Subject: Visitor robot for our hire fleet

Hello,

We hire out visitor services to museums, clinics and trade fairs. We need a small wheeled telepresence and guide robot. A remote member of staff appears on a smartphone, which is its face, talks to visitors and leads them round. We would take 1,000 a year.

The phone measures 156 x 75 x 8 mm and weighs up to 0.25 kg. Staff must fit and remove it without tools, and it must charge in place with no plug to handle. The screen's centre should stand at least 800 mm above the floor, and the screen should look 40 degrees up and 30 degrees down.

Our vans have bays 700 mm long, 650 wide and 600 high. The robot should shrink itself to fit within 10 seconds, and weigh no more than 20 kg. While it does so it must not press a trapped finger with more than 20 N.

It works indoors at 0.5 m/s or more, on 1:12 ramps and over 10 mm door sills taken forwards. It should run five hours at an average of 25 W. Our depot chargers serve 12.8 V packs. It must notice stairs and people ahead by itself. Visitors will lean on it, so allow for 400 N on top of the body. After an emergency stop it must brake, and keep its face up without power. No cables should be in view.

We are aiming at a works cost of 900 euros without the phone. The maker we have in mind is a plastics moulder with a small machine shop. They take no mould with more than two slides, and nobody there welds.

Can you propose a design?

Kind regards,
Head of Fleet

# The design

Positions are in mm from the floor under the body's centre. Masses are estimates until a first robot is weighed.

**1. From an 800 mm face to a 600 mm van bay**

The robot has to change height.
- A telescopic mast, stowed at 600 and raised to a screen centre of 800, has its top edge near 840, so it needs 240 of stroke. With 80 of overlap it is a 320 column in the middle of the base, where the battery should lie, and its leads must stretch 240.
- A hinged neck leaves the middle free, and its leads only bend. I choose that.

The neck is 417 from fold axis to tilt axis. A straight one would run 397 − √(397² − 209²) = 59 lower at mid-length than a curved one. It would have to stop further from the body, or have its fold axis raised. A curved neck wraps over the domed body and lies in a channel. The top is then 484 + 44 = 528.

Two curved rails carry the neck between them, so its shaft is held at both ends.

**2. Keeping the weight on three points**

The robot weighs about 17.3 kg (170 N), with its centre of gravity about 68 ahead of the wheel axle. The axle therefore sits 70 behind the body's centre. On the centre line it would have the weight almost straight above it, and the robot would rock between its castors.

- It stands on two driven tyres and a rigid front castor. The rear castor rides on a sprung arm, because four rigid points would lift a tyre at the foot of a ramp.
- Each of the arm's two springs gives 2.7 N/mm x 4.9 mm = 13 N.
- A 1:12 ramp asks 170/12 x 0.0625/2 = 0.44 N m per wheel. The gearmotors are rated at 1.5.
- The front castor carries about 64 N. A 10 mm sill asks 0.93 x 64 = 60 N of push, and 2.5 N m peak per wheel gives 80 N. The tyres carry only about 91 N, so their friction must reach 0.7.
- Each axle runs in two bearings of its own, so the gearbox carries torque only.

**3. Folding the neck and holding it without power**

Held level, the neck and head ask about 6.5 N m. The bought worm gearmotor gives 3.5 N m at 10 rpm, too little to drive the axis directly. A 14-tooth pinion walking round a fixed 56-tooth gear makes that 14 N m before losses, rated at 10, at 15 deg/s. A planetary motor would need a brake to hold the face up after an emergency stop; a worm of low enough lead angle locks itself.

The fixed gear sits in a friction clutch, so a hand on the head cannot break teeth. Two faces at 26 mean radius, pressed with 1950 N, slip at 2 x 0.12 x 1950 x 0.026 = 12 N m. The tooth force is then 12/0.035 = 343 N, carried by two 6902 bearings. The right hub takes the torque on the shaft's flats. The left hub holds a round pin with 0.9 end play each way, for the scatter of the frame.

**4. Fingers under a closing neck**

The neck closes to about 5.5 from the channel and passes the rails with 4, so shape alone cannot keep fingers out. Motor current reads the load poorly through a worm. A strain gauge on the fixed shaft reads it on the load's side, and the motor backs off at 0.5 N m from the expected weight. At the channel's edge, 113 from the axis, that is 4.4 N.

**5. A face that nods**

The head asks about 0.47 kg x 9.81 x 0.095 = 0.44 N m. A worm gearmotor of 1 N m and 10 rpm lies in the tip of the right beam, and a tolerance ring slips at 1.3 N m. The phone tucks under two hooks and swings past a latch with a thumb tab. A coil behind it charges it.

**6. Shells within two slides**

Vacuum-formed shells need cheaper tools, but every one would want bosses glued in and openings routed. At 1,000 a year moulded ABS saves that labour.

- The skirt has eight sensor ports facing outward, which would take more than two slides. They are drilled in a jig instead.
- The snap-in covers use two slides each, and so does the dome, for its speaker openings.
- For the 900 euros, one mould each for rail inset, beam inlay, lip and grille serves both places. Rail shells, rail caps and beam shells are handed and need six moulds.
- A visitor's weight passes from the dome through six posts to the skirt's posts, which stand on the floor plate. M6 screws pass through steel sleeves, so the plastic is not crushed.

**7. A frame without welds**

A die-cast base would add a large tool to the 900 euros. Laser-cut aluminium needs none. The 4.76 floor plate is tapped directly, and two 4.76 ribs inside the rails bolt to it through sawn bars.

**8. Power, sensing and hidden leads**

- A 10 Ah battery would hold 128 Wh: 5.1 h when new, but only 4.1 at 80% of its capacity. The 12.8 V, 15 Ah one holds 192 Wh, and 192 x 0.8/25 = 6.1 h. It lies on the floor plate.
- Eight ultrasonic sensors look for people. Two step sensors see the floor 200 ahead of the front castor, and five cliff sensors watch the floor just inside the skirt's edge.
- The main loom climbs the left rail to a coupler, crosses in an open groove of the left hub with a slack bow, and runs up the left beam. Its plug never has to pass through the hub. It would show in the 4 mm gap between rail and neck, so a black foam ring, 3.5 thick, surrounds the hub there.

**Making**

- ABS, injection moulded: shells, covers and guards, with walls of 1.5 to 3 and draft for a straight pull.
- Aluminium 5052, laser-cut: floor plate, neck spars and case lid. The castor arm and bridge are also bent.
- Aluminium 6061: laser-cut ribs; sawn bars and ties; milled axle housings and gear case; turned hubs and carriers.
- Steel C45, turned: axles, shafts, clutch rings and slip hub. Gear and pinion are 42CrMo4, hobbed.
- Bronze linings, steel strap and retainers: laser-cut, so no press tools.
- Foam gaskets, battery pad and loom ring, die-cut; castor springs, coiled from spring wire; three circuit boards in FR4.
- Bought: gearmotors, wheels, castors, bearings, battery, sensors, speakers, switches, the clutch's disc spring, connectors and fasteners.

**Assembly and service**

1. Fit wheel drives, castors, boards, battery and skirt to the floor plate.
2. Build and set the fold drive, then close the neck round it. Lay all leads before the covers.
3. Join the ribs and rail shells by the cross ties, glue the loom ring to the left shell, add caps and channel, and bolt this tower down.
4. Plug in the dome behind the base, slide it under the rails and screw it from below.
5. Lower the neck between the rails, insert both hubs from outside, join the loom and snap the insets on.

For service, lift the two insets, part the coupler and draw the hubs. The neck then lifts out whole.

**Check against the brief**

- Screen centre 800: met, 916 in the working pose.
- View 40 up, 30 down: met, 60 and 45 in the working pose. With the neck folded past 80 degrees the controller limits forward tilt.
- Van bay: met, about 621 x 565 x 528 with the head tilted fully back.
- Stowing in 10 s: met at rated speed, 7.3 s for the full 110 degrees.
- 20 kg: to be tested; 17.3 estimated, which leaves 2.7 for all that is still to be added.
- 0.5 m/s: met, 0.65; near people still open, as the contact strip sets the speed there. Ramp: met on torque. Sill: to be tested; if the tyres slip, the front castor needs a larger wheel.
- Five hours: met at 25 W, 7.7 from a new battery and 6.1 at 80% of its capacity.
- 400 N: on a lobe, 140 out and 40 behind the centre, it falls inside the support triangle, whose edge is at 163 there. Leaning further out, further forward or well behind the axle can tip the robot. Strength is to be tested.
- Finger force: to be tested at the neck, where 0.5 N m strains the 15 mm fixed shaft by only about 10 millionths in shear; if its gauge can't read that surely, this shaft needs a thinner waist too. Missed close to the head's axis, where 1.3 N m is 20 N at 65 and more nearer in. A strain gauge on the head shaft must back that motor off at 0.3 N m from the expected weight, 13 N at the barrel's radius of 23. That torque strains a solid 14 mm shaft by only 7 millionths in shear, so a thinner waist, clear of the barrel's grip, and a way for the gauge's lead have to be worked out. The controller must know whether the phone is in: it makes up to 0.25 x 9.81 x 0.094 = 0.23 N m of that weight, and a wrong guess would allow 23 N.
- Emergency stop: clutch and tolerance ring hold the face, at 12 N m against 6.5 and 1.3 against 0.44. Whether the bought worms creep back when shaken isn't shown: their lead angles must be had from the suppliers, and the hold tested. Shorted motor windings brake the wheels but may creep on a ramp; to be tested. Each wheel needs a power-off brake that holds a ballasted 20 kg on the ramp, 196/12 x 0.0625/2 = 0.51 N m; its room, and the current that holds it open while driving, have to be worked out.
- Stairs and people: to be tested. There is no bumper. A contact strip round the skirt must stop the wheels. From 0.65 m/s the robot needs 150 to stop, so a strip with 10 of give would do only up to 0.65 x √(10/150) = 0.17 m/s. At 0.5 m/s it would need 150 x (0.5/0.65)² = 89 of give, and the van bay leaves only 42 a side. The strip's depth and the speed near people have to be worked out.
- Phone: tool-free fitting met; charging to be tested. The phone must take Qi, which is still to be asked of the buyer, and if a video call draws more than the coil's 5 W gives, a stronger coil is needed.
- Cables: met. At the pivot the foam ring leaves a slit of 0.5, or 1.4 at the end of the frame's scatter, and behind it the loom is black in a black hub. At the scatter's other end the neck squeezes the foam by 0.4; the drag, which the fixed shaft's gauge reads as load, is to be tested.
- Depot chargers: met on voltage, with a 12.8 V pack; the 5.5 x 2.1 plug and its 2 A are still to be agreed.
- Maker's limits: met, no mould has more than two slides and no piece is welded.
- 900 euros: not costed. Moulds, bought parts, labour and outside work such as laser-cutting and hobbing must be priced before release, with all that is still missing. Shared moulds, bought drives and the laser-cut frame serve it.

The main weakness is a push on the screen. Some 15 to 17 N lifts the front castor, and a harder push lays the robot back on its skirt. This, or a lean near the dome's edge, could hurt someone. Anti-tip rollers under the skirt's edge, as low as ramp and sill allow, and low ballast within the 20 kg must keep the robot from going over; both have to be worked out and tested, with the sill's push. To clear the foot of a ramp, the rollers must let the screen rock back 916/12 = 76 before they touch.

The model that follows has no rollers, ballast, wheel brakes, contact strip or head gauge yet. It can't be released for visitors until they are in and tested.

design.py (build123d, millimetres) builds the pieces and their assembly, and ends with product, the parts list, where each made piece names the folder of its shop programs. Its other words: bodies: what moves as one, the first standing still; joins: how the copies of a body hold; joints: a tree, each at 0 in the pose drawn; stops: copies that meet at the end of a range; couples: gears, screws, belts and cables; rolls: how it runs on the floor; springs: their two ends; cables: drawn only; order: each copy with the way it comes from, and how far; show: about six seconds of the product at work; along: threaded on before the wire is fixed; limbs: a latch, tab or flap that bends as part of its piece; yearly: how many are made in a year; spec: the ratings, loads, sizes and flows of such a product; drives: what moves each axis; tools: tool points with their payload. Part 1 of 4:

FILE: design.py
"""Telepresence and guide robot with a folding neck. The front is toward -y, the robot's left is +x."""
from functools import cache
from math import acos, atan2, ceil, cos, degrees, dist, pi, radians, sin, sqrt, tan

from build123d import *


# ---------------------------------------------------------------- stock and mouldings
LID_T, PLATE, BENT_T, SPAR_T, THIN_T, LINING_T = 7.94, 4.76, 3.42, 3.04, 1.52, 0.91  # stock sheet
WALL, BIG_WALL, DRAFT = 2.5, 3, 1
LAP, LAP_W = 2, 1.2  # lap joint between two half shells
WELL_D, WELL_WALL, WELL_FLOOR, SLOT_PLAY = 6.6, 1.6, 3, 1.8  # a screw's well in a moulding
BOSS_D, PILOT, CLEAR_3, CLEAR_4, CLEAR_5 = 6, 2.3, 3.4, 4.5, 5.5  # PILOT takes a 2.9 tapping screw
SNAP_W, SNAP_T, SNAP_L, SNAP_BARB, SNAP_NOSE, SNAP_PLAY, CATCH_T = 6, 1.2, 8, 0.7, 2.8, 0.05, 1.4  # the hooks of insets and inlays

# ---------------------------------------------------------------- base
SEAM_Z, SEAM_R = 95, 282.5
DOME_R, DOME_Z, BAND_X, CREASE_R = 283, 78, 124, 10
BAND_R = sqrt(DOME_R**2 - BAND_X**2)
SLOT_X, SLOT_Y = BAND_X + 0.6, -128  # the dome's opening for rails and channel
DOME_POST_R, DOME_POST_ANGLES, DOME_POST_D, LIMITER_D = 265, (-140, -90, -42, 42, 90, 140), 13, 8
INSERT_D, INSERT_L = 8, 12.7  # the hole for a heat-set insert M6
DOME_CLIP_AT, DOME_CLIP_Z = (40, -100), 294  # the dome's leads hang from a clip under its roof
PANEL_Z, PANEL_Y, PANEL_W = 232, 150, 124  # control well at the back
STOP_AT, ROCKER_AT, JACK_AT = (0, 174), (-42, 174), (42, 174)
SKIRT_Z, SKIRT_FOOT_R, SKIRT_RIM_R, SKIRT_EDGE_R = 28, 275.5, 282, 2.5
SKIRT_LAND_Z = SEAM_Z - 2.5  # an upright land at the parting line
SKIRT_SLOPE = (SKIRT_RIM_R - SKIRT_FOOT_R) / (SKIRT_LAND_Z - SKIRT_Z)
LEDGE_R, HEM_R = 261, 272.5  # the skirt stands on the floor plate with its ledge and its posts, and its hem covers the plate's edge
SKIRT_SCREW_R, SKIRT_SCREW_ANGLES, LUG_W = 259, (-165, -100, -55, 55, 100, 165), 16
GATE_PAD, GATE_ANGLES, GATE_NOTCH_R = (4, 3.4), (0, 80, 180, -80), 4  # pads inside the hem take the gates, whose stubs touch nothing
SONAR_Z, SONAR_CAP_D, SONAR_D = 64, 44, 25
SONAR_ANGLES = (-107, -68, -18, 0, 18, 68, 107, 180)  # from the front
LIP_BACK, LIP_TOP, LIP_SILL_Z, LIP_SILL_Y = 257, 127, 104.5, 249
LIP_SCREWS = [(-43, -262), (43, -262)]
GRILLE_D, GRILLE_FIELD_D, GRILLE_HOLE_D, GRILLE_OUT = 128, 108, 114, 281
GRILLE_UP, GRILLE_AFT, SLAT_PITCH, SLAT_GAP = 38.5, 15, 4.4, 2
SPEAKER_Z, SPEAKER_PITCH, CUP_DEEP, GASKET_T = -12.3, 63, 46, 6  # below the grille's face

# ---------------------------------------------------------------- rails and channel
ARCH_CENTRE, ARCH_MID = (136, 130), 60  # places on the arch: radius, degrees forward of upright
FOLD = (113, 484)  # y and z of the fold axis
RAIL_R = dist(ARCH_CENTRE, FOLD)
RAIL_HEAD = degrees(atan2(ARCH_CENTRE[0] - FOLD[0], FOLD[1] - ARCH_CENTRE[1]))
RAIL_FOOT, RAIL_HALF = 93.6, 38
RAIL_IN_X, RAIL_SEAM_X, RAIL_OUT_X = 86, 112, 124
INSET_HALF, INSET_END, INSET_DEEP, INSET_T, INSET_GAP = 26, 15, 3, 1.5, 0.4
INSET_HOOK_X, INSET_HOOK_Y = (6, 38), 23.5  # the inset shuts a window over the pivot hub and the loom's coupler
RIB_X, RIB_HALF = 92, 32.5
RIB_OUT_X = RIB_X + PLATE
CAP_SCREWS = [(339, 13), (333, 72), (373, 90)]  # under inset and dome
CAP_MID_SCREW, SHELL_SCREWS = (331, 42), [(331, 26), (331, 61), (331, 86)]  # behind the channel
CHANNEL_R, CHANNEL_TOP, CHANNEL_HALF = 343, 22, 85.5
STEP_Z, STEP_Y, STEP_FOOT_Z = 216, -254, 107
POCKET_R, POCKET_W, POCKET_SPAN = 329, 96, (-104, 21)
FIELD_W, FIELD_Z, VENT_X, VENT_W, VENT_Z = 148, (110, 197), 65, 4, (118, 186)
LINER_R, LINER_SPAN = 317.5, (-12, 206)
TIES, TIE_W, TIE_T, TIE_SCREW_X = [(150, 293.5), (52, 325.5), (-126, 355)], 12, 8, 66

# ---------------------------------------------------------------- neck: y and z from the fold axis
TILT = (-242, 340)
ROOT_R, TIP_R, BACK_R, FRONT_R = 44, 24, 410, 385
SHOULDER, THROAT = (-49, 67), (-29, 92)
BEAM_IN_X, BEAM_W, SPAR_PLAY = 45, 37, 0.8
INLAY_FOOT, INLAY_R, INLAY_MARGIN, INLAY_T, GROOVE = (384.5, 23), 18, 7, 1.5, 2.5
INLAY_HOOK_X, INLAY_HOOK_Y = (-119, 0, 119), 12
CORE_TOP, CORE_DRAFT = ((-161, 270), (-108, 286)), 0.5
CORE_SCREWS = [(-37, 50), (-112, 276)]
HATCH, HATCH_R, HATCH_POST = (76, 112), 8, 25  # over the neck's board, at the back
FOLD_RANGE, TILT_RANGE = (-22, 88), (-45, 60)  # forward is positive

# ---------------------------------------------------------------- head: x across, y up the stalk, z out of the screen
HEAD_LEAN = 15
KNUCKLE_R, KNUCKLE_W, STALK_TOP, STALK_BACK = 23, 88.8, 66, 6
SHAFT_SCREWS, STALK_SCREWS = [(-12, 0), (12, 0)], [(-22, 34), (22, 34)]
CRADLE_W, CRADLE_H, CRADLE_R, CRADLE_Y, CRADLE_Z = 161, 80, 11.5, 82, 38.5
PHONE_W, PHONE_H, PHONE_T, PHONE_R, PHONE_PLAY, SCREEN = 156, 75, 8, 9, 0.3, (124, 66)
KEY_GAP, FINGER_X, FINGER_R, EARPHONE_Y, EARPHONE_GAP = (-34, 9), -26, 7, -18, 7  # openings in the rim
PORT_GAP = 46  # for the phone's socket, microphone and speaker
TAB_W, TAB_OUT, LATCH_ROOT, SLIT = 26, 6, 43, 2.5  # the thumb tab stands on a length of rim that is slit free
HOOK_X, HOOK_W, HOOK_REACH, HOOK_H, HOOK_RAMP, LATCH_X = 42, 14, 0.8, 2.2, 27, 18
CRADLE_SCREWS, HOOD_SCREWS = [(-32, 58), (-13, 54), (13, 54), (32, 58)], [(-58, 101), (58, 101)]
HOOD_BACK_Z, HOOD_BACK_W, HOOD_BACK_TOP, HOOD_HEM = -18, 146, 62, (53, 46)

# ---------------------------------------------------------------- running gear
FLOOR_Z, FLOOR_R = SKIRT_Z + BIG_WALL, 271
DECK_Z = FLOOR_Z + PLATE
LEDGE_Z = DECK_Z + BIG_WALL
WHEEL_D, WHEEL_W, TRACK, AXLE_Y = 125, 28, 380, 70
HOUSING_X, HOUSING_L, HOUSING_W, HOUSING_TOP, HOUSING_WALL = 130, 40, 50, 25, 5
HOUSING_DROP = WHEEL_D / 2 - DECK_Z
HOUSING_FEET = [(x, z) for x in (-18, 18) for z in (7, 21)]
RETAINER_PITCH, AXLE_START = 38, 9
WHEEL_SEAT = TRACK / 2 - WHEEL_W / 2 - HOUSING_X
CASTOR_Y, CASTOR_H, CASTOR_PITCH, CASTOR_TRAIL, CASTOR_WHEEL_D, CASTOR_T = 172, 100, (61.5, 51.5), 30, 75, 2.5
CASTOR_ROOM_R, CLINCH_HOLE = 71, 10.5
# The robot's weight lies 68 ahead of the axle, so it stands on its tyres and the rigid front castor: it takes 15 N on the screen,
# or a start of 3.5 m/s2, to lift that. The sprung rear castor rises 20 and drops 7: the tyres keep the floor at a 1:8 ramp and a 15 sill.
ARM_PIVOT, ARM_HALF, ARM_RANGE, PIVOT_BUSH = (22, 68), 76, (-2.2, 6.2), (5.05, 7, 5)  # bush: bore, outside, length
SPRING_X, SPRING_Y, SPRING_D, SPRING_WIRE, SPRING_COILS, SPRING_FREE = 66, 126, 14, 1.4, 7, 39
GUIDE_L, GUIDE_NUT_H, SLEEVE_D, DROP_SLEEVE_L, BUMP_SLEEVE_L = 110, 2.5, 9, 60, 22
GUIDE_TOP = FLOOR_Z - GUIDE_NUT_H + GUIDE_L
SPRING_FITTED = GUIDE_TOP - 1 - CASTOR_H - BENT_T
PIVOT_BLOCK, PIVOT_FEET_X, PIVOT_SHOULDER = (60, 20, 40), 18, 6
PIVOT_BUSH_X = (PIVOT_BLOCK[0] + PIVOT_SHOULDER) / 2
ARM_EAR_X = PIVOT_BUSH_X - BENT_T / 2
BRIDGE_HALF, BRIDGE_FOOT, BRIDGE_W, BRIDGE_SCREWS = CASTOR_ROOM_R, 90.5, 76, (167, 56)
BATTERY, BATTERY_Y, PAD_T = (151, 95, 98), -52, 4
STRAP_HALF, STRAP_FOOT, STRAP_W, STRAP_SCREWS = 76, 91, 60, (170, 36)
STRAP_TAB_Y, STRAP_TAB_W, STRAP_TAB_DROP = BATTERY[1] / 2 + 0.5, 40, 18
STRAP_H = BATTERY[2] + 0.7 * PAD_T
FOOT_BAR, FOOT_BAR_Y, FOOT_DOWN, FOOT_ACROSS = (16, 160, 20), -135, (-64, 10, 68), (-52, -10, 52)
GUARD_R, GUARD_W, GUARD_WALL, GUARD_SCREW_Y = 71, 48, 2, 79
# Five cliff sensors stand ahead of and behind the tyres, and behind the rear castor. Two step sensors look through the front vents
# at the floor 200 ahead of the front castor; from 0.65 m/s the robot stops in 150, and it backs at 0.25 m/s.
CLIFF_R, CLIFF_ANGLES, CLIFF_PITCH, CLIFF_WINDOW, STEP_PITCH = 253, (180, 134, 80, -80, -134), 30, (18, 9), 22
MAIN_BOARD, WHEEL_BOARD, AXIS_BOARD = (116, 108), (66, 126), (66, 96)
MAIN_BOARD_AT, MAIN_BOARD_TURN, WHEEL_BOARD_AT, FLOOR_CLIP_AT = (169, -77), 90, (-150, -84), (112, 165)
BOARD_T, BOARD_MARGIN, BOARD_HOLE, BOARD_R, STANDOFF = 1.6, 4, 3.2, 3, 6
AXIS_SOCKETS = {"bus": (20, -16), "motor 1": (-18, 33.5), "motor 2": (9, 33.5), "angle 1": (-27, -20), "angle 2": (26, -33), "phone": (14, -35),
                "torque": (-29, -31.5)}
WHEEL_SOCKETS = {"bus": (20, -37), "motor 1": (-10, 51), "motor 2": (15, 51)}
MAIN_SOCKETS = {"battery": (20, 44), "switch": (12, 22), "charger": (-10, 19), "stop": (-23.5, 44), "neck": (-51, 18), "base": (-50, -14),
                "speaker 1": (34, -49), "speaker 2": (24, -49), "sonar": (45, -43), "step 1": (-32, -40), "step 2": (-42.5, -40),
                **{f"cliff {k + 1}": (10 - 10.5 * k, -49) for k in range(len(CLIFF_ANGLES))}}

# ---------------------------------------------------------------- fold and tilt drives
MOTOR_D, MOTOR_GEAR, MOTOR_CAN, MOTOR_BOSS, MOTOR_PCD = 36, 39.5, 57, 22, 28
FOLD_BOX, FOLD_BOX_END, FOLD_CAN, FOLD_MOTOR_SCREWS = (58, 40, 33), 18, (31.5, 52), [(x, y) for x in (-35, 13) for y in (-15, 15)]
MODULE, GEAR_TEETH, PINION_TEETH, PINION_SHIFT, BACKLASH, GEAR_FACE, GEAR_BORE, GEAR_BUSH_L = 1.25, 56, 14, 0.4, 0.06, 12, 23, 10
CENTRES, DRIVE_LEAN = MODULE * (GEAR_TEETH + PINION_TEETH) / 2, 95
CLUTCH_D, CLUTCH_RING_T, LINING_BORE, LINING_SPIGOT, CLUTCH_SEAT_D, CLUTCH_FLATS = 58, 4.5, 46, 0.6, 20, 17.5
DISC_SPRING, DISC_FITTED, CLUTCH_NUT_T = (40, 20.4, 1.5), 2.08, 3.5  # DIN 2093 B 40, 2.65 high when free
CASE_R, CASE_W, CASE_TOP, CASE_SIDE, CASE_POCKET_R, CASE_POCKET_Z, CASE_SEAT_Z = 39.5, 38.5, 62, 31, 36.5, 10.5, 3
# Two posts carry the stop pin's buffers. The first meets it at the end of the fold, and stops the driven neck before its shells reach the channel.
POST_R, POST_ANGLES, POST_D, POST_BORE, BUFFER_D, BUFFER_L = 31, (205, 351, 40), 8, 5, 12, 14
POST_L = 2 * BEAM_IN_X - CASE_W - LID_T
SHAFT_D, SHAFT_BODY_D, SHAFT_COLLAR_D, SHAFT_FLATS, SHAFT_TURN = 15, 17, 25, 11, 130
SHAFT_BODY, SHAFT_COLLAR, CLUTCH_THREAD, STOP_PIN_X = (-35, 33), (-34, -31), (-7, 3), 10
# The shaft is shorter than the rails are apart, and hangs in two hubs: with these drawn out through the rails' windows, the neck lifts out whole.
# The right hub is drawn tight on the shaft's flats and takes all its torque; in the left one a round pin is held with end play.
HUB_D, HUB_IN_X, HUB_WEB, HUB_FIT, HUB_SINK_D, HUB_FLANGE_D, HUB_FLANGE_T, HUB_SCREW_R = 30, 68, (74, 83), 0.06, 15.5, 46, 3.5, 19
HUB_END_PLAY = 0.9  # each way, for the scatter of ties and ribs
SHAFT_ENDS, SHAFT_PIN_X, SHAFT_PIN_D, BEAM_EYE_D = (0.5 - HUB_WEB[1], HUB_WEB[1] + HUB_END_PLAY), HUB_WEB[0] - HUB_END_PLAY, 10.5, 36
GROOVE_W, GROOVE_FLOOR = 8, 9.5  # the loom lies in an open groove of the hub
GAUGE_SIZE, GAUGE_X, GAUGE_FLAT_X = (10, 8, 0.6), -61.5, -55  # sunk on a flat, so that bearing and potentiometer pass over it
CARRIER_D, CARRIER_PILOT, CARRIER_SCREW_R = 50, 30, 21
TILT_CARRIER_D, TILT_CARRIER_T, TILT_SCREW_R, FOLD_POT_R = 38, 7.5, 15, 19
TILT_MOTOR_TURN, TILT_CARRIER_TURN, TILT_MOTOR_SCREWS = 157, -113, [(x, y) for x in (-25, 8) for y in (-9, 9)]
HEAD_SHAFT_D, HEAD_JOURNAL_D, HEAD_SHAFT_ENDS, HEAD_SLOT, HEAD_BUSH_D, TILT_SHAFT_D = 14, 12, (-47.8, 62.5), (22, 40), 16, 6
SLIP_BORE, SLIP_DEEP, SLIP_HUB_L, SLIP_GROOVE_D, SLIP_RING_W = 11, 14, 11, 9.5, 8
NECK_TIE, NECK_BOARD_R, NECK_BOARD_ANGLE, WINDOW_D = 10, 366, 41, 20
SPAR_OUT_X, NECK_INSIDE = BEAM_IN_X + SPAR_T, 2 * BEAM_IN_X
LOOM_D, LOOM_CLIP_T, LOOM_CLIP_EAR, RIB_CLIP_ANGLES, SPAR_CLIP = 5, 1.2, 6.5, (75, 33.5), (389, 21.5)
COUPLER_D, COUPLER_L, COUPLER_GRIP, LOOM_TAIL = 10, 56, 13.5, 19
LOOM_RING = (32, 60, 3.5)  # bore, outside, thickness; it hides the loom between rail and neck
BEARINGS = {"6805": (25, 28.8, 37, 7), "6902": (15, 19.2, 28, 7), "6802": (15, 17.9, 24, 5), "6801": (12, 14.9, 21, 5)}
# Of each bearing one ring is pressed and the other slides: the 6805 sits k5 and H7, the others g6 and N7 or M7; only the left 6902 floats.
SEATS = {size: BEARINGS[size][2] - grip for size, grip in (("6805", -0.01), ("6902", 0.02), ("6802", 0.01), ("6801", 0.01))}
G6 = 0.01  # comes off a journal on which an inner ring slides

PITCHES, SINK_D, LEAD_IN = {3: 0.5, 4: 0.7, 5: 0.8, 6: 1}, 6.8, 0.4  # SINK_D takes an ISO 10642 M3 head
FOLD_CLEAR_D, TILT_CLEAR_D, WHEEL_THREAD, HAT_R, EAR_R = 24, 17, 12, 4, 6

UP, DOWN = (Align.CENTER, Align.CENTER, Align.MIN), (Align.CENTER, Align.CENTER, Align.MAX)


# ================================================================ plane geometry
def polar(r, angle, about=(0, 0)):
    return (about[0] + r * cos(radians(angle)), about[1] + r * sin(radians(angle)))


def heading(a, b):
    return degrees(atan2(b[1] - a[1], b[0] - a[0]))


def turned(p, angle, about=(0, 0)):
    """A point of a frame that is turned by angle and stands at about."""
    return polar(dist((0, 0), p), heading((0, 0), p) + angle, about)


def meet(a, ra, b, rb):
    """The point ra from a and rb from b, left of the line a to b."""
    d = dist(a, b)
    return polar(ra, heading(a, b) + degrees(acos((ra**2 + d**2 - rb**2) / (2 * ra * d))), a)


def touch(p, r, side):
    """Where a tangent from p meets the circle r round the origin."""
    return polar(r, heading((0, 0), p) + side * degrees(acos(r / dist((0, 0), p))))


def grid(dx, dy, about=(0, 0)):
    return [(about[0] + i * dx / 2, about[1] + j * dy / 2) for i in (-1, 1) for j in (-1, 1)]


def round_base(r, angle):
    return polar(r, angle - 90)


def arch(r, angle):
    return polar(r, 90 + angle - ARCH_MID)


def to_arch(y, z):
    return turned((y - ARCH_CENTRE[0], z - ARCH_CENTRE[1]), -ARCH_MID)


NECK_CENTRE = meet((0, 0), BACK_R - ROOT_R, TILT, BACK_R - TIP_R)


def neck(r, angle):
    return polar(r, angle, NECK_CENTRE)


FOLD_ON_ARCH = arch(RAIL_R, RAIL_HEAD)
BEAM_SCREWS = [polar(32, 175), neck(384, 24), neck(391, 36), neck(374, 50.5)]
NECK_BOARD_AT = neck(NECK_BOARD_R, NECK_BOARD_ANGLE)
NECK_TIES = [polar(s * (AXIS_BOARD[1] / 2 - BOARD_MARGIN), NECK_BOARD_ANGLE + 90, NECK_BOARD_AT) for s in (-1, 1)]
SPAR_WINDOW = neck(392, 44)
POST_HOLES = [polar(POST_R, a) for a in POST_ANGLES]
CARRIER_SCREWS = [polar(CARRIER_SCREW_R, a) for a in (70, 190, 310)]
TILT_CARRIER_SCREWS = [polar(TILT_SCREW_R, a) for a in (30, 150, 270)]
FOLD_POT_HOLES, TILT_POT_HOLES = [polar(FOLD_POT_R, a) for a in (0, 180)], [polar(TILT_SCREW_R, a) for a in (0, 180)]
DOME_POSTS = [round_base(DOME_POST_R, a) for a in DOME_POST_ANGLES]
SKIRT_SCREWS = [round_base(SKIRT_SCREW_R, a) for a in SKIRT_SCREW_ANGLES]
SKIRT_GATES = [round_base(HEM_R - 1, a) for a in GATE_ANGLES]
LIP_POSTS = LIP_SCREWS + [(-x, -y) for x, y in LIP_SCREWS]
CLIFF_AT = [round_base(CLIFF_R, a) for a in CLIFF_ANGLES]


def board_holes(size, about=(0, 0)):
    return grid(size[0] - 2 * BOARD_MARGIN, size[1] - 2 * BOARD_MARGIN, about)


# ================================================================ features that several pieces share
def grown(outline, by):
    with BuildSketch() as sketch:
        add(outline)
        offset(amount=by)
    return sketch.sketch


def prism(outline, z0, z1, edge=0, draft=DRAFT):
    """A drafted block that narrows from z0 to z1, with its far edge rounded."""
    with BuildPart() as block:
        with BuildSketch(Plane.XY.offset(z0)):
            add(outline)
        extrude(amount=abs(z1 - z0), taper=draft)
        if edge:
            fillet(block.faces().sort_by(Axis.Z)[-1].edges(), edge)
        if z1 < z0:
            mirror(about=Plane.XY.offset(z0), mode=Mode.REPLACE)
    return block.part


def pegs(points, d, z0, z1, draft=DRAFT):
    """Drafted bosses or bores, d across at z0 and wider toward z1."""
    wide = d + 2 * abs(z1 - z0) * tan(radians(draft))
    with BuildPart() as part:
        with Locations(*[(x, y, min(z0, z1)) for x, y in points]):
            if draft:
                Cone(*((d / 2, wide / 2) if z1 > z0 else (wide / 2, d / 2)), abs(z1 - z0), align=UP)
            else:
                Cylinder(d / 2, abs(z1 - z0), align=UP)
    return part.part


def bores(points, d, z0, z1):
    return pegs(points, d, z0, z1, 0)


def slots(points, d, toward, z0, z1):
    """Holes drawn out toward a point, for the scatter of a large moulding's shrinkage."""
    with BuildPart() as part:
        with BuildSketch(Plane.XY.offset(z0)):
            for at in points:
                with Locations(at):
                    SlotCenterToCenter(SLOT_PLAY, d, rotation=heading(at, toward))
        extrude(amount=z1 - z0)
    return part.part


def pilots(points, mouth, end):
    """Drafted holes for tapping screws."""
    return pegs(points, PILOT - 2 * abs(end - mouth) * tan(radians(0.55)), end, mouth, 0.55)


def rounded(w, h, r, at=(0, 0), angle=0):
    with BuildSketch() as sketch:
        with Locations(at):
            RectangleRounded(w, h, r, rotation=angle) if r else Rectangle(w, h, rotation=angle)
    return sketch.sketch


def across(profile, width):
    """A side view drawn out across x."""
    with BuildPart() as part:
        with BuildSketch(Plane.YZ):
            add(profile)
        extrude(amount=width / 2, both=True)
    return part.part


def turned_body(points):
    """A body of revolution about z, from (diameter, z)."""
    with BuildPart() as part:
        with BuildSketch(Plane.XZ):
            with BuildLine():
                Polyline(*[(d / 2, z) for d, z in points], close=True)
            make_face()
        revolve(axis=Axis.Z)
    return part.part


def drilled(at, along, d, depth):
    """A hole from a point inward, ending in the drill's point."""
    with BuildPart() as hole:
        with Locations(Plane(origin=at, z_dir=along)):
            Cylinder(d / 2, depth, align=UP)
            with Locations((0, 0, depth)):
                Cone(d / 2, 0, 0.3 * d, align=UP)
    return hole.part


def tapped(at, along, m, depth):
    """A blind thread with its longer core hole."""
    pitch = PITCHES[m]
    with BuildPart() as hole:
        add(drilled(at, along, m - pitch, depth + 3 * pitch))
        with Locations(Plane(origin=at, z_dir=along)):
            Cylinder(m / 2, depth, align=UP)
    return hole.part


def snap_hook():
    """A leg under a cover, with its barb toward +y. The barb's back slopes, so that a blade lifts the cover unharmed."""
    crest, tip = -SNAP_L - SNAP_BARB, -SNAP_L - SNAP_NOSE
    with BuildSketch() as side:
        Polygon((0, 0), (-SNAP_T, 0), (0.2 - SNAP_T, tip), (-0.2, tip), (SNAP_BARB, crest), (0, -SNAP_L), align=None)
    with BuildPart() as hook:
        add(across(side.sketch, SNAP_W + 1))
        add(prism(rounded(SNAP_W, 10, 0), 0, tip - 1), mode=Mode.INTERSECT)
    return hook.part


def snap_cover(outline, t, places):
    with BuildPart() as cover:
        extrude(outline, amount=t, dir=(0, 0, 1))
        add([place * snap_hook() for place in places])
    return cover.part


def snap_catches(seat, places):
    """The walls under a cover's seat that its barbs go behind; the slot or window trims their faces."""
    return [seat * place * prism(rounded(SNAP_W, CATCH_T + 0.4, 0, (0, CATCH_T / 2 - 0.2)), -1, -SNAP_L - 0.15) for place in places]


def snap_opening(outline):
    return prism(outline, 0, -SNAP_L - 1, draft=-DRAFT)


def other_hand(part):
    with BuildPart() as copy:
        add(part)
        mirror(about=Plane.XY, mode=Mode.REPLACE)
    return copy.part


# ================================================================ base shells
def grille_plane(side):
    out = Vector(side * cos(radians(GRILLE_AFT)), sin(radians(GRILLE_AFT)), tan(radians(GRILLE_UP))).normalized()
    return Plane(origin=Vector(0, 0, DOME_Z) + out * GRILLE_OUT, x_dir=Vector(0, 0, 1).cross(out), z_dir=out)


def control_well(grow):
    return prism(rounded(PANEL_W + 4 + 2 * grow, 124 + 2 * grow, 14 + grow, (0, PANEL_Y + 60)), PANEL_Z + 110, PANEL_Z - grow)


@cache
def dome_body(inset):
    """Two spherical lobes and the band between them, above the seam."""
    r, band = DOME_R - inset, BAND_R - inset
    crease = sqrt(r**2 - band**2)
    with BuildPart() as body:
        with BuildSketch(Plane.XY.offset(DOME_Z)) as half:
            with BuildLine():
                RadiusArc((-r, 0), (-crease, band), r)
                Line((-crease, band), (crease, band))
                RadiusArc((crease, band), (r, 0), r)
                Line((r, 0), (-r, 0))
            make_face()
            fillet(half.vertices().group_by(Axis.Y)[-1], CREASE_R - inset)
        revolve(axis=Axis((0, 0, DOME_Z), (1, 0, 0)), revolution_arc=180)
        split(bisect_by=Plane.XY.offset(SEAM_Z))
        add(control_well(min(inset, WALL)), mode=Mode.SUBTRACT)
    return body.part


def dome_slot():
    high, draft = 210, 0.5
    flare = high * tan(radians(draft))
    return prism(rounded(2 * (SLOT_X + flare), 200, 0, (0, SLOT_Y - 100)), SEAM_Z - 1, SEAM_Z + high, draft=draft)


def speaker_hole(side):
    with BuildPart() as hole:
        with Locations(grille_plane(side)):
            Cylinder(GRILLE_HOLE_D / 2 + 0.1, 24)
    return hole.part


def make_dome():
    with BuildPart() as room:
        add(dome_body(BIG_WALL))
        add(pegs(DOME_POSTS, DOME_POST_D, SEAM_Z, 200, 0.52), mode=Mode.SUBTRACT)
        add(pegs([DOME_CLIP_AT], BOSS_D, DOME_CLIP_Z, DOME_CLIP_Z + 20), mode=Mode.SUBTRACT)
        for angle in DOME_POST_ANGLES:  # a rib ties each post to the wall
            add(prism(rounded(2.6, 26, 0, round_base(DOME_POST_R + 14, angle), angle), 180, SEAM_Z + 6, draft=0.5), mode=Mode.SUBTRACT)
    with BuildPart() as cores:  # the posts are hollow up to the wall
        add(pegs(DOME_POSTS, INSERT_D - 1.4, SEAM_Z + 82, SEAM_Z + INSERT_L, 0.52))
        add(dome_body(0.7 * BIG_WALL), mode=Mode.INTERSECT)
    with BuildPart() as dome:
        add(dome_body(0))
        add(room.part, mode=Mode.SUBTRACT)
        add(dome_slot(), mode=Mode.SUBTRACT)
        add([speaker_hole(side) for side in (-1, 1)], mode=Mode.SUBTRACT)
        add(prism(rounded(2 * SLOT_X + 1, 80, 0, (0, SEAM_R - 20)), SEAM_Z - 1, LIP_SILL_Z + 0.4, draft=2), mode=Mode.SUBTRACT)  # for the rear lip
        add(bores(DOME_POSTS, INSERT_D, SEAM_Z, SEAM_Z + INSERT_L), mode=Mode.SUBTRACT)
        add(pilots([DOME_CLIP_AT], DOME_CLIP_Z, DOME_CLIP_Z + 13), mode=Mode.SUBTRACT)
        add(cores.part, mode=Mode.SUBTRACT)
        for at, d in ((STOP_AT, 22.3), (ROCKER_AT, 20), (JACK_AT, 8.2)):
            add(bores([at], d, PANEL_Z - WALL - 0.1, PANEL_Z + 0.1), mode=Mode.SUBTRACT)
    return dome.part


def skirt_body(inset, floor):
    with BuildPart() as body:
        with BuildSketch(Plane.XZ) as half:
            Polygon((0, floor), (SKIRT_FOOT_R + SKIRT_SLOPE * (floor - SKIRT_Z) - inset, floor), (SKIRT_RIM_R - inset, SKIRT_LAND_Z),
                    (SKIRT_RIM_R - inset, SEAM_Z), (0, SEAM_Z), align=None)
            fillet(half.vertices().group_by(Axis.Y)[0].sort_by(Axis.X)[-1], SKIRT_EDGE_R - inset / 3)
        revolve(axis=Axis.Z)
    return body.part


@cache
def skirt_skin():
    with BuildPart() as skin:
        add(skirt_body(0, SKIRT_Z))
        add(pegs([(0, 0)], 2 * HEM_R, DECK_Z, SKIRT_Z - 1), mode=Mode.SUBTRACT)
        add([prism(rounded(*GATE_PAD, 0, at, angle), DECK_Z, SKIRT_Z) for at, angle in zip(SKIRT_GATES, GATE_ANGLES)])
    return skin.part


SKIRT_WELLS = [(DOME_POSTS, 11, LIMITER_D), (LIP_POSTS, WELL_D, CLEAR_3)]  # places, well, hole


def skirt_wells():
    return [pegs(points, d, SEAM_Z - WELL_FLOOR, SKIRT_Z - 1) for points, d, _ in SKIRT_WELLS]


def sonar_plane(angle):
    out = Vector(*round_base(1, angle), -SKIRT_SLOPE)
    return Plane(origin=(*round_base(SKIRT_FOOT_R + SKIRT_SLOPE * (SONAR_Z - SKIRT_Z), angle), SONAR_Z), x_dir=Vector(0, 0, 1).cross(out), z_dir=out)


@cache
def skirt_moulding():
    with BuildPart() as skirt:
        add(skirt_skin())
        add(skirt_body(BIG_WALL, LEDGE_Z), mode=Mode.SUBTRACT)
        with BuildSketch(Plane.XY.offset(DECK_Z)):  # the opening, with a lug at each screw
            Circle(LEDGE_R)
            for angle in SKIRT_SCREW_ANGLES:
                with Locations(round_base(SKIRT_SCREW_R + LUG_W / 2, angle)):
                    SlotCenterToCenter(LUG_W, LUG_W, rotation=angle + 90, mode=Mode.SUBTRACT)
        extrude(amount=BIG_WALL, mode=Mode.SUBTRACT)
        for points, d, hole in SKIRT_WELLS:
            add(pegs(points, d + 2 * WELL_WALL + 0.4, SEAM_Z, DECK_Z))
            add(bores(points, hole, SEAM_Z - WELL_FLOOR - 1, SEAM_Z), mode=Mode.SUBTRACT)
        add(skirt_wells(), mode=Mode.SUBTRACT)
        add(slots(SKIRT_SCREWS, CLEAR_4, (0, 0), DECK_Z, LEDGE_Z), mode=Mode.SUBTRACT)
    return skirt.part


def make_skirt():
    with BuildPart() as skirt:
        add(skirt_moulding())
        with Locations(*[sonar_plane(angle) for angle in SONAR_ANGLES]):
            Cylinder(SONAR_D / 2, 12, mode=Mode.SUBTRACT)
    return skirt.part


@cache
def lip_body(inset):
    """A crescent on the seam, with a sill that runs under the rail feet."""
    with BuildPart() as body:
        with BuildSketch(Plane.YZ) as half:
            Polygon((-230, SEAM_Z), (-230, LIP_TOP + 4 - inset), (-269 + 0.7 * inset, LIP_TOP - 4 - inset), (-SEAM_R + 1.1 * inset, SEAM_Z), align=None)
            fillet(half.vertices().sort_by(Axis.X)[1], 10 - inset)
        revolve(axis=Axis.Z)
        with BuildSketch(Plane.YZ):
            back, sill, top = -LIP_BACK - inset, -LIP_SILL_Y - inset, LIP_SILL_Z - inset
            Polygon((-300, SEAM_Z), (sill, SEAM_Z), (sill - 0.3, top), (back, top), (back - 1, 140), (-300, 140), align=None)
        extrude(amount=SEAM_R, both=True, mode=Mode.INTERSECT)
        add(prism(rounded(2 * (BAND_X + 0.2 - inset), 100, 0, (0, -270)), SEAM_Z, 140, draft=2), mode=Mode.INTERSECT)
    return body.part


def make_lip():
    with BuildPart() as room:
        add(lip_body(WALL))
        add(pegs(LIP_SCREWS, BOSS_D, SEAM_Z, 135, 0.6), mode=Mode.SUBTRACT)
    with BuildPart() as lip:
        add(lip_body(0))
        add(room.part, mode=Mode.SUBTRACT)
        add(pilots(LIP_SCREWS, SEAM_Z, SEAM_Z + 24), mode=Mode.SUBTRACT)
    return lip.part


SPEAKER_SCREWS = grid(SPEAKER_PITCH, SPEAKER_PITCH)
GRILLE_FOOT = sqrt(DOME_R**2 - (GRILLE_D / 2 - 2) ** 2) - GRILLE_OUT
FIELD_TOP, FIELD_BACK = -2.5, -4.5


def grille_skin():
    rim = [(GRILLE_FIELD_D, FIELD_TOP), (GRILLE_D - 11, 0), (GRILLE_D - 3, 0), (GRILLE_D - 0.3, -1.5), (GRILLE_D, GRILLE_FOOT)]
    return turned_body([(0, GRILLE_FOOT), (0, FIELD_TOP), *rim])


def grille_slots():
    count = int(GRILLE_FIELD_D / 2 / SLAT_PITCH) - 1
    with BuildPart() as slots:
        with BuildSketch(Plane.XY.offset(FIELD_BACK)):
            for y in (k * SLAT_PITCH for k in range(-count, count + 1)):
                with Locations((0, y)):
                    Rectangle(2 * sqrt((GRILLE_FIELD_D / 2 - 2) ** 2 - (abs(y) + SLAT_GAP / 2) ** 2), SLAT_GAP)
        extrude(amount=4)
    return slots.part


def make_grille():
    spigot, front = GRILLE_HOLE_D - 0.2, SPEAKER_Z + 0.8
    back = [(0, FIELD_BACK), (spigot - 3.6, FIELD_BACK), (spigot - 3.4, -7.2), (spigot, -7.2), (spigot, GRILLE_FOOT + 0.7),
            (GRILLE_D - 10.5, -2.2), (GRILLE_D - 4.4, -2.2), (GRILLE_D - 4, GRILLE_FOOT)]
    with BuildPart() as grille:
        add(grille_skin())
        add(bores([(0, 0)], spigot, -7.2, FIELD_BACK))
        add(turned_body([*back, (GRILLE_D - 4, -9), (0, -9)]), mode=Mode.SUBTRACT)
        add(grille_slots(), mode=Mode.SUBTRACT)
        with BuildSketch(Plane.XY.offset(FIELD_BACK)):  # two ribs behind the slats
            with GridLocations(SPEAKER_PITCH, 0, 2, 1):
                Rectangle(1.5, 2 * sqrt((spigot / 2 - 1) ** 2 - (SPEAKER_PITCH / 2) ** 2))
        extrude(amount=-2)
        add(pegs(SPEAKER_SCREWS, BOSS_D + 0.6, front, FIELD_BACK))
        add(bores(SPEAKER_SCREWS, PILOT, front, FIELD_BACK), mode=Mode.SUBTRACT)
    return grille.part


CUP_D, CUP_FLANGE_D = 79.5, 132


def cup_skin():
    with BuildPart() as skin:
        add(bores([(0, 0)], CUP_FLANGE_D, 0, WALL))
        with BuildSketch(mode=Mode.PRIVATE) as mouth:
            Circle(CUP_D / 2)
        add(prism(mouth.sketch, WALL, CUP_DEEP, 8))
    return skin.part


def make_speaker_cup():
    with BuildPart() as cup:
        add(cup_skin())
        with BuildSketch(mode=Mode.PRIVATE) as mouth:
            Circle(CUP_D / 2 - 2)
        add(prism(mouth.sketch, 0, CUP_DEEP - 2, 6), mode=Mode.SUBTRACT)
        add(bores(SPEAKER_SCREWS, CLEAR_3, 0, WALL), mode=Mode.SUBTRACT)
        add(bores([(0, 28)], 3.2, CUP_DEEP - 2.1, CUP_DEEP), mode=Mode.SUBTRACT)  # for the lead
    return cup.part


def make_speaker_gasket():
    with BuildPart() as gasket:
        with BuildSketch():
            Circle(CUP_FLANGE_D / 2)
            Circle(CUP_FLANGE_D / 2 - 8, mode=Mode.SUBTRACT)
        extrude(amount=GASKET_T)
    return gasket.part


# ================================================================ rails
def arch_band(half, end):
    """A band along the arch, round about the fold axis and square at its other end."""
    outer, inner, middle = RAIL_R + half, RAIL_R - half, (RAIL_HEAD + end) / 2
    with BuildSketch() as band:
        with BuildLine():
            ThreePointArc(arch(outer, RAIL_HEAD), arch(outer, middle), arch(outer, end))
            Line(arch(outer, end), arch(inner, end))
            ThreePointArc(arch(inner, end), arch(inner, middle), arch(inner, RAIL_HEAD))
            ThreePointArc(arch(inner, RAIL_HEAD), polar(half, RAIL_HEAD - ARCH_MID, FOLD_ON_ARCH), arch(outer, RAIL_HEAD))
        make_face()
    return band.sketch


INSET_L, INSET_TURN = dist(FOLD_ON_ARCH, arch(RAIL_R, INSET_END)), heading(FOLD_ON_ARCH, arch(RAIL_R, INSET_END))
INSET_ON_ARCH = Location(FOLD_ON_ARCH, INSET_TURN)
INSET_HOOKS = [Location((x, side * INSET_HOOK_Y), 90 - 90 * side) for side in (1, -1) for x in INSET_HOOK_X]


def inset_outline(grow=0):
    """About the fold axis, with x down the rail."""
    with BuildSketch() as outline:
        Circle(INSET_HALF + grow)
        Rectangle(INSET_L + grow, 2 * (INSET_HALF + grow), align=(Align.MIN, Align.CENTER))
        fillet(outline.vertices().group_by(Axis.X)[-1], 13 + grow)
    return outline.sketch


def inset_window():
    with BuildSketch() as window:
        add(inset_outline(INSET_HOOK_Y + SNAP_PLAY - INSET_HALF))
        add(rounded(46, 40, 8, (INSET_L, INSET_HALF)), mode=Mode.SUBTRACT)  # a corner stays for the cap's screw
    return window.sketch


def rail_outline(inset=0):
    return arch_band(RAIL_HALF - inset, RAIL_FOOT - degrees(inset / RAIL_R))


def rail_body(inset, deep, edge):
    """One drafted half of a rail, or the room in it."""
    with BuildPart() as body:
        loft([rail_outline(inset), Pos(0, 0, deep) * rail_outline(inset + deep * tan(radians(DRAFT)))], ruled=True)
        fillet(body.faces().sort_by(Axis.Z)[-1].edges(), edge)
    return body.part


def lap_ring(outer, inner, z0, z1):
    with BuildPart() as ring:
        with BuildSketch(Plane.XY.offset(z0)):
            add(rail_outline(outer))
            add(rail_outline(inner), mode=Mode.SUBTRACT)
        extrude(amount=z1 - z0, dir=(0, 0, 1))
    return ring.part


CAP_DEEP, CAP_FOOT = RAIL_OUT_X - RAIL_SEAM_X, RIB_X + PLATE - RAIL_SEAM_X
SHELL_DEEP, SHELL_FOOT = RAIL_SEAM_X - RAIL_IN_X, RAIL_SEAM_X - RIB_X
CAP_WELLS, SHELL_WELLS = [arch(*p) for p in CAP_SCREWS], [arch(*p) for p in SHELL_SCREWS + [CAP_MID_SCREW]]
SHELL_NEAR, SHELL_FAR = SHELL_WELLS[::3], SHELL_WELLS[1:3]


def well_bosses(points, foot, top, d=WELL_D):
    return pegs(points, d + 2 * WELL_WALL, foot, top)


def well_bores(points, foot, top, d=WELL_D):
    return pegs(points, d, foot + WELL_FLOOR, top + 1)


def cap_wells():
    return [well_bores(CAP_WELLS[:1], CAP_FOOT, CAP_DEEP), well_bores(CAP_WELLS[1:], CAP_FOOT, CAP_DEEP, WELL_D + SLOT_PLAY)]


def shell_wells():
    return [well_bores(SHELL_NEAR, SHELL_FOOT, SHELL_DEEP), well_bores(SHELL_FAR, SHELL_FOOT, SHELL_DEEP, WELL_D + SLOT_PLAY)]


@cache
def rail_cap_skin():
    with BuildPart() as skin:
        add(rail_body(0, CAP_DEEP, 4.5))
        add(INSET_ON_ARCH * prism(inset_outline(1.5), CAP_DEEP + 1, CAP_DEEP - INSET_DEEP, draft=20), mode=Mode.SUBTRACT)
    return skin.part


@cache
def make_left_rail_cap():
    roof, seat = CAP_DEEP - WALL, INSET_ON_ARCH * Pos(0, 0, CAP_DEEP - INSET_DEEP)
    with BuildPart() as room:
        add(rail_body(WALL, roof, 2))
        add(INSET_ON_ARCH * prism(inset_outline(3.5), roof + 1, roof - INSET_DEEP, draft=20), mode=Mode.SUBTRACT)
    with BuildPart() as cap:
        add(rail_cap_skin())
        add(room.part, mode=Mode.SUBTRACT)
        add(snap_catches(seat, INSET_HOOKS))
        add(seat * snap_opening(inset_window()), mode=Mode.SUBTRACT)
        add(lap_ring(WALL - LAP_W + 0.05, WALL - 0.05, -LAP + 0.2, 0))
        add(well_bosses(CAP_WELLS[:1], CAP_FOOT, roof - INSET_DEEP + 1))
        add(well_bosses(CAP_WELLS[1:], CAP_FOOT, roof + 1, WELL_D + SLOT_PLAY))
        add(cap_wells(), mode=Mode.SUBTRACT)
        add(bores(CAP_WELLS[:1], CLEAR_3, CAP_FOOT, CAP_FOOT + WELL_FLOOR), mode=Mode.SUBTRACT)
        add(slots(CAP_WELLS[1:], CLEAR_3, CAP_WELLS[0], CAP_FOOT, CAP_FOOT + WELL_FLOOR), mode=Mode.SUBTRACT)
        add(pegs([arch(*CAP_MID_SCREW)], BOSS_D - 0.4, CAP_FOOT, roof + 1, 0.6))
        add(pilots([arch(*CAP_MID_SCREW)], CAP_FOOT, roof - 2), mode=Mode.SUBTRACT)
    return cap.part


def make_right_rail_cap():
    return other_hand(make_left_rail_cap())


@cache
def rail_shell_skin():
    return rail_body(0, SHELL_DEEP, 3)


def rail_foot_notch():  # rib and loom leave at the foot
    return prism(rounded(12, 2 * RIB_HALF + 4.6, 0, arch(RAIL_R, RAIL_FOOT), RAIL_FOOT - ARCH_MID), -1, SHELL_FOOT + 0.6, draft=3)


@cache
def make_right_rail_shell():
    roof = SHELL_DEEP - WALL
    with BuildPart() as shell:
        add(rail_shell_skin())
        add(rail_body(WALL, roof, 1), mode=Mode.SUBTRACT)
        add(lap_ring(WALL - LAP_W - 0.15, WALL + 1, 0, LAP), mode=Mode.SUBTRACT)
        add([well_bosses(SHELL_NEAR, SHELL_FOOT, roof + 1), well_bosses(SHELL_FAR, SHELL_FOOT, roof + 1, WELL_D + SLOT_PLAY)])
        add(shell_wells(), mode=Mode.SUBTRACT)
        add(bores(SHELL_NEAR, CLEAR_3, SHELL_FOOT, SHELL_FOOT + WELL_FLOOR), mode=Mode.SUBTRACT)
        add(slots(SHELL_FAR, CLEAR_3, SHELL_NEAR[0], SHELL_FOOT, SHELL_FOOT + WELL_FLOOR), mode=Mode.SUBTRACT)
        with BuildSketch(Plane.XY.offset(roof - 0.1)):
            with Locations(FOLD_ON_ARCH):
                Circle(HUB_D / 2 + 0.75)
            with Locations(*TIES):
                Rectangle(TIE_W + 1, TIE_T + 1)
        extrude(amount=WALL + 0.2, mode=Mode.SUBTRACT)
        add(rail_foot_notch(), mode=Mode.SUBTRACT)
    return shell.part


def make_left_rail_shell():
    return other_hand(make_right_rail_shell())


def make_rail_inset():
    return snap_cover(inset_outline(-INSET_GAP), INSET_T, INSET_HOOKS)


def make_loom_ring():
    bore, outside, t = LOOM_RING
    with BuildPart() as ring:
        Cylinder(outside / 2, t, align=UP)
        Hole(bore / 2)
    return ring.part


# ================================================================ channel: y up along it, z along the mould's pull
def channel_profile(r, inset, past=0):
    """All that lies under the channel's floor of radius r, its step and its front."""
    radius, step, front = r - inset, STEP_Z - inset, STEP_Y + inset
    crest = arch(CHANNEL_R, CHANNEL_TOP)[0] - inset
    top = (crest, sqrt(radius**2 - crest**2))
    nook = to_arch(ARCH_CENTRE[0] - sqrt(radius**2 - (step - ARCH_CENTRE[1]) ** 2), step)
    nose, foot = to_arch(front, step), to_arch(front, STEP_FOOT_Z - past)
    with BuildSketch() as profile:
        with BuildLine():
            RadiusArc(nook, top, radius)
            Polyline(top, (crest + 4, top[1] - 100), (foot[0] - 5, top[1] - 100), foot, nose, nook)
        make_face()
        for corner, size in ((nook, 20 + inset), (nose, 14 - inset), (top, 6 - inset)):
            fillet(profile.vertices().sort_by_distance((*corner, 0))[0], size)
    return profile.sketch


def channel_body(inset, width):
    low, high = POCKET_SPAN
    with BuildPart() as pocket:
        add(prism(rounded(POCKET_W + 3 + 2 * inset, high - low + 2 * inset, 4 + inset, (0, (low + high) / 2)), 385, 300, draft=2))
        add(across(channel_profile(POCKET_R, inset), width), mode=Mode.SUBTRACT)
    with BuildPart() as body:
        add(across(channel_profile(CHANNEL_R, inset, 10 * inset), width))
        add(pocket.part, mode=Mode.SUBTRACT)
    return body.part


def channel_plane(y):
    """The upright front face at y, with x across and y up from the floor."""
    return Plane(origin=(0, *to_arch(y, 0)), x_dir=(1, 0, 0), z_dir=(0, *turned((-1, 0), -ARCH_MID)))


CHANNEL_HEM = 239  # where the top wall ends


@cache
def channel_skin():
    with BuildPart() as skin:
        add(channel_body(0, 200))
        add(prism(rounded(2 * CHANNEL_HALF, 600, 0), CHANNEL_HEM, 400, draft=0.5), mode=Mode.INTERSECT)
        with BuildSketch(channel_plane(STEP_Y - 0.5)):
            with Locations((0, sum(FIELD_Z) / 2)):
                RectangleRounded(FIELD_W, FIELD_Z[1] - FIELD_Z[0], 9)
        extrude(amount=-1.5, taper=42, mode=Mode.SUBTRACT)
    return skin.part


def channel_vents():
    low, high = (to_arch(STEP_Y, z)[0] for z in VENT_Z)
    return [prism(rounded(VENT_W + 2, high - low + 2, 2.6, (x, (low + high) / 2)), 372, 310, draft=1) for x in (-VENT_X, VENT_X)]


TIE_SCREWS = [(x, y, z) for y, z in TIES for x in (-TIE_SCREW_X, TIE_SCREW_X)]


def make_channel_panel():
    with BuildPart() as room:
        add(channel_body(BIG_WALL, 220))
        for x, y, z in TIE_SCREWS:
            add(pegs([(x, y)], BOSS_D, z + TIE_T / 2, z + 30), mode=Mode.SUBTRACT)
    with BuildPart() as panel:
        add(channel_skin())
        add(room.part, mode=Mode.SUBTRACT)
        add(channel_vents(), mode=Mode.SUBTRACT)
        for (x, y, z), deep in zip(TIE_SCREWS, (8, 8, 7.3, 7.3, 11, 11)):
            add(pilots([(x, y)], z + TIE_T / 2, z + TIE_T / 2 + deep), mode=Mode.SUBTRACT)
    return panel.part


def liner_body(r, width):
    with BuildPart() as body:
        with BuildSketch(Plane.YZ):
            Circle(r)
        extrude(amount=width / 2, both=True)
    return body.part


def liner_wells():
    return [pegs([(x, y)], WELL_D, z - TIE_T / 2 - 2, z - 30) for x, y, z in TIE_SCREWS[:4]]


def liner_trim():
    low, high = LINER_SPAN
    return prism(rounded(2 * CHANNEL_HALF, high - low + 2, 0, (0, (low + high) / 2)), 235, 340, draft=0.6)

def make_channel_liner():  # closes the channel from beneath
    with BuildPart() as liner:
        add(liner_body(LINER_R + WALL, 200))
        for x, y, z in TIE_SCREWS[:4]:
            add(pegs([(x, y)], WELL_D + 2 * WELL_WALL, z - TIE_T / 2, z - 30))
        add(liner_body(LINER_R, 220), mode=Mode.SUBTRACT)
        add(liner_trim(), mode=Mode.INTERSECT)
        add(liner_wells(), mode=Mode.SUBTRACT)
        for x, y, z in TIE_SCREWS[:4]:
            add(bores([(x, y)], CLEAR_3, z - TIE_T / 2 - 2.1, z - TIE_T / 2), mode=Mode.SUBTRACT)
    return liner.part


# ================================================================ neck shells: seen from the side, z across
def along(a, b, r):
    return polar(r, heading(a, b), a)


def beam_outline():
    front_centre = meet(THROAT, FRONT_R, TILT, FRONT_R + TIP_R)
    back_low, back_high = along(NECK_CENTRE, (0, 0), BACK_R), along(NECK_CENTRE, TILT, BACK_R)
    front_high, chin = along(front_centre, TILT, FRONT_R), touch(SHOULDER, ROOT_R, 1)
    with BuildSketch() as outline:
        with BuildLine():
            RadiusArc(back_low, back_high, -BACK_R)
            ThreePointArc(back_high, polar(TIP_R, 160, TILT), front_high)
            RadiusArc(front_high, THROAT, FRONT_R)
            Polyline(THROAT, SHOULDER, chin)
            ThreePointArc(chin, (0, -ROOT_R), back_low)
        make_face()
        for corner in (THROAT, SHOULDER):
            fillet(outline.vertices().sort_by_distance((*corner, 0))[0], 14)
    return outline.sketch


INLAY_L, INLAY_TURN = dist(neck(*INLAY_FOOT), TILT), heading(neck(*INLAY_FOOT), TILT)
INLAY_ON_NECK, INLAY_BOW_R = Location(polar(-INLAY_L / 2, INLAY_TURN, TILT), INLAY_TURN), (BACK_R + FRONT_R) / 2
INLAY_HOOKS = [Location((x, sqrt(INLAY_BOW_R**2 - INLAY_L**2 / 4) - sqrt(INLAY_BOW_R**2 - x**2) + side * INLAY_HOOK_Y), 90 - 90 * side)
               for side in (1, -1) for x in INLAY_HOOK_X]


def inlay_outline(grow=0):
    """About the middle of its chord; both ends are alike, so that one inlay serves both beams."""
    foot, tip, r = (-INLAY_L / 2, 0), (INLAY_L / 2, 0), INLAY_R + grow
    back, front = BACK_R - INLAY_MARGIN + grow, FRONT_R + INLAY_MARGIN - grow
    back_centre, front_centre = meet(foot, back - r, tip, back - r), meet(foot, front + r, tip, front + r)
    a, b = along(back_centre, foot, back), along(back_centre, tip, back)
    c, d = along(front_centre, tip, front), along(front_centre, foot, front)
    with BuildSketch() as outline:
        with BuildLine():
            RadiusArc(a, b, -back)
            ThreePointArc(b, polar(r, 0, tip), c)
            RadiusArc(c, d, front)
            ThreePointArc(d, polar(r, 180, foot), a)
        make_face()
    return outline.sketch


BEAM_OUTLINE = beam_outline()


@cache
def beam_skin():
    with BuildPart() as skin:
        add(prism(BEAM_OUTLINE, 0, BEAM_W, 3, 0.7))
        add(INLAY_ON_NECK * prism(inlay_outline(), BEAM_W + 1, BEAM_W - INLAY_T, draft=3), mode=Mode.SUBTRACT)
    return skin.part


BEAM_FIXED, BEAM_SLOTTED = BEAM_SCREWS[2:3], BEAM_SCREWS[:2] + BEAM_SCREWS[3:]  # one screw locates the shell, the others let it grow


def beam_wells():
    return [well_bores(BEAM_FIXED, SPAR_T, BEAM_W), well_bores(BEAM_SLOTTED, SPAR_T, BEAM_W, WELL_D + SLOT_PLAY)]


@cache
def make_left_beam_shell():
    roof, seat = BEAM_W - WALL, INLAY_ON_NECK * Pos(0, 0, BEAM_W - INLAY_T)
    slot = snap_opening(rounded(SNAP_W + 1.2, 2 * SNAP_T, 0, (0, SNAP_PLAY - SNAP_T)))
    with BuildPart() as room:
        add(prism(grown(BEAM_OUTLINE, -WALL), 0, roof, 0.6, 0.7))
        add(INLAY_ON_NECK * prism(inlay_outline(1.6), roof + 1, roof - 1, draft=20), mode=Mode.SUBTRACT)
    with BuildPart() as shell:
        add(beam_skin())
        add(room.part, mode=Mode.SUBTRACT)
        add([well_bosses(BEAM_FIXED, SPAR_T, roof + 0.5), well_bosses(BEAM_SLOTTED, SPAR_T, roof + 0.5, WELL_D + SLOT_PLAY)])
        add(beam_wells(), mode=Mode.SUBTRACT)
        add(bores(BEAM_FIXED, CLEAR_3, SPAR_T, SPAR_T + WELL_FLOOR), mode=Mode.SUBTRACT)
        add(slots(BEAM_SLOTTED, CLEAR_3, BEAM_FIXED[0], SPAR_T, SPAR_T + WELL_FLOOR), mode=Mode.SUBTRACT)
        add(snap_catches(seat, INLAY_HOOKS))
        add([seat * place * slot for place in INLAY_HOOKS], mode=Mode.SUBTRACT)
        add(bores([(0, 0)], BEAM_EYE_D, roof, BEAM_W), mode=Mode.SUBTRACT)
    return shell.part


def make_right_beam_shell():
    return other_hand(make_left_beam_shell())


def make_beam_inlay():
    return snap_cover(inlay_outline(-GROOVE), INLAY_T, INLAY_HOOKS)


def to_core(p):
    """The core is drawn with its hatch toward +x."""
    return turned(p, -NECK_BOARD_ANGLE)


def core_outline():
    slope = heading(*CORE_TOP)
    with BuildSketch() as outline:
        add(grown(BEAM_OUTLINE, -CORE_SET_IN))
        with Locations(polar(150, slope + 90, CORE_TOP[0])):
            Rectangle(400, 300, rotation=slope, mode=Mode.SUBTRACT)
        for corner in CORE_TOP:
            fillet(outline.vertices().sort_by_distance((*corner, 0))[0], 4.5)
    with BuildSketch() as upright:
        add(outline.sketch, rotation=-NECK_BOARD_ANGLE)
    return upright.sketch


CORE_SET_IN, CORE_PLAY, CORE_BOSS_L = 0.3, 0.4, 14
CORE_W = NECK_INSIDE - CORE_PLAY


@cache
def core_body(inset):
    return prism(grown(core_outline(), -inset) if inset else core_outline(), 0, CORE_W, draft=CORE_DRAFT)


def hatch_opening():
    middle = to_core(neck(BACK_R - 12, NECK_BOARD_ANGLE))
    with BuildPart() as opening:
        with BuildSketch(Plane(origin=(*middle, BEAM_IN_X - CORE_PLAY), x_dir=(0, 0, 1), z_dir=(1, 0, 0))):
            RectangleRounded(HATCH[0] + 0.2, HATCH[1] + 0.2, HATCH_R)
        extrude(amount=50, taper=-3)
    return opening.part


def make_neck_core():
    screws_at = [to_core(p) for p in CORE_SCREWS]
    with BuildPart() as room:
        add(core_body(WALL))
        add(bores(screws_at, 21, CORE_W - WALL, CORE_W), mode=Mode.SUBTRACT)  # two screw tabs
        add(pegs(screws_at, BOSS_D, CORE_W - CORE_BOSS_L, CORE_W - 1), mode=Mode.SUBTRACT)
    with BuildPart() as core:
        add(core_body(0))
        add(room.part, mode=Mode.SUBTRACT)
        add(pilots(screws_at, CORE_W - CORE_BOSS_L, CORE_W), mode=Mode.SUBTRACT)
        add(hatch_opening(), mode=Mode.SUBTRACT)
    return core.part


HATCH_FOOT, HATCH_TOP = NECK_TIE / 2 + BOARD_T + HATCH_POST, BACK_R - 0.7 - NECK_BOARD_R  # above the middle of the neck ties


def hatch_body(inset):
    with BuildPart() as body:
        with BuildSketch(Plane.YZ):
            with Locations((0, -NECK_BOARD_R)):
                Circle(NECK_BOARD_R + HATCH_TOP - inset)
        extrude(amount=HATCH[0], both=True)
    return body.part


def hatch_wells():
    return well_bores(board_holes(AXIS_BOARD), HATCH_FOOT, HATCH_TOP)


def make_neck_hatch():  # board and plugs of the neck are reached through it
    with BuildPart() as room:
        add(hatch_body(WALL))
        add(well_bosses(board_holes(AXIS_BOARD), HATCH_FOOT, HATCH_TOP), mode=Mode.SUBTRACT)
    with BuildPart() as hatch:
        add(prism(rounded(*HATCH, HATCH_R), HATCH_FOOT, HATCH_TOP + 1))
        add(hatch_body(0), mode=Mode.INTERSECT)
        add(room.part, mode=Mode.SUBTRACT)
        add(hatch_wells(), mode=Mode.SUBTRACT)
        add(bores(board_holes(AXIS_BOARD), CLEAR_3, HATCH_FOOT, HATCH_FOOT + WELL_FLOOR), mode=Mode.SUBTRACT)
    return hatch.part


# ================================================================ head shells
def knuckle_body(back, inset):
    """Half of barrel and stalk; the back half thins toward its top."""
    r, top = KNUCKLE_R - inset, STALK_TOP - inset
    crest = (top, STALK_BACK - inset) if back else (top, r)
    tangent = touch(crest, r, 1)
    with BuildSketch() as side:
        with BuildLine():
            RadiusArc((-r, 0), tangent, r)
            Polyline(tangent, crest, (top + 0.03 * crest[1], 0), (-r, 0))
        make_face()
    with BuildPart() as body:
        add(across(side.sketch, 100))
        add(prism(rounded(KNUCKLE_W - 2 * inset, 200, 0), 0, 30), mode=Mode.INTERSECT)
    return body.part


def knuckle_openings():
    with BuildPart() as openings:
        Cylinder(HEAD_SHAFT_D / 2, 2 * KNUCKLE_W, rotation=(0, 90, 0))
        with Locations((28, STALK_TOP, 0)):  # for the head lead
            Cylinder(2.5, 12, rotation=(90, 0, 0))
    return openings.part
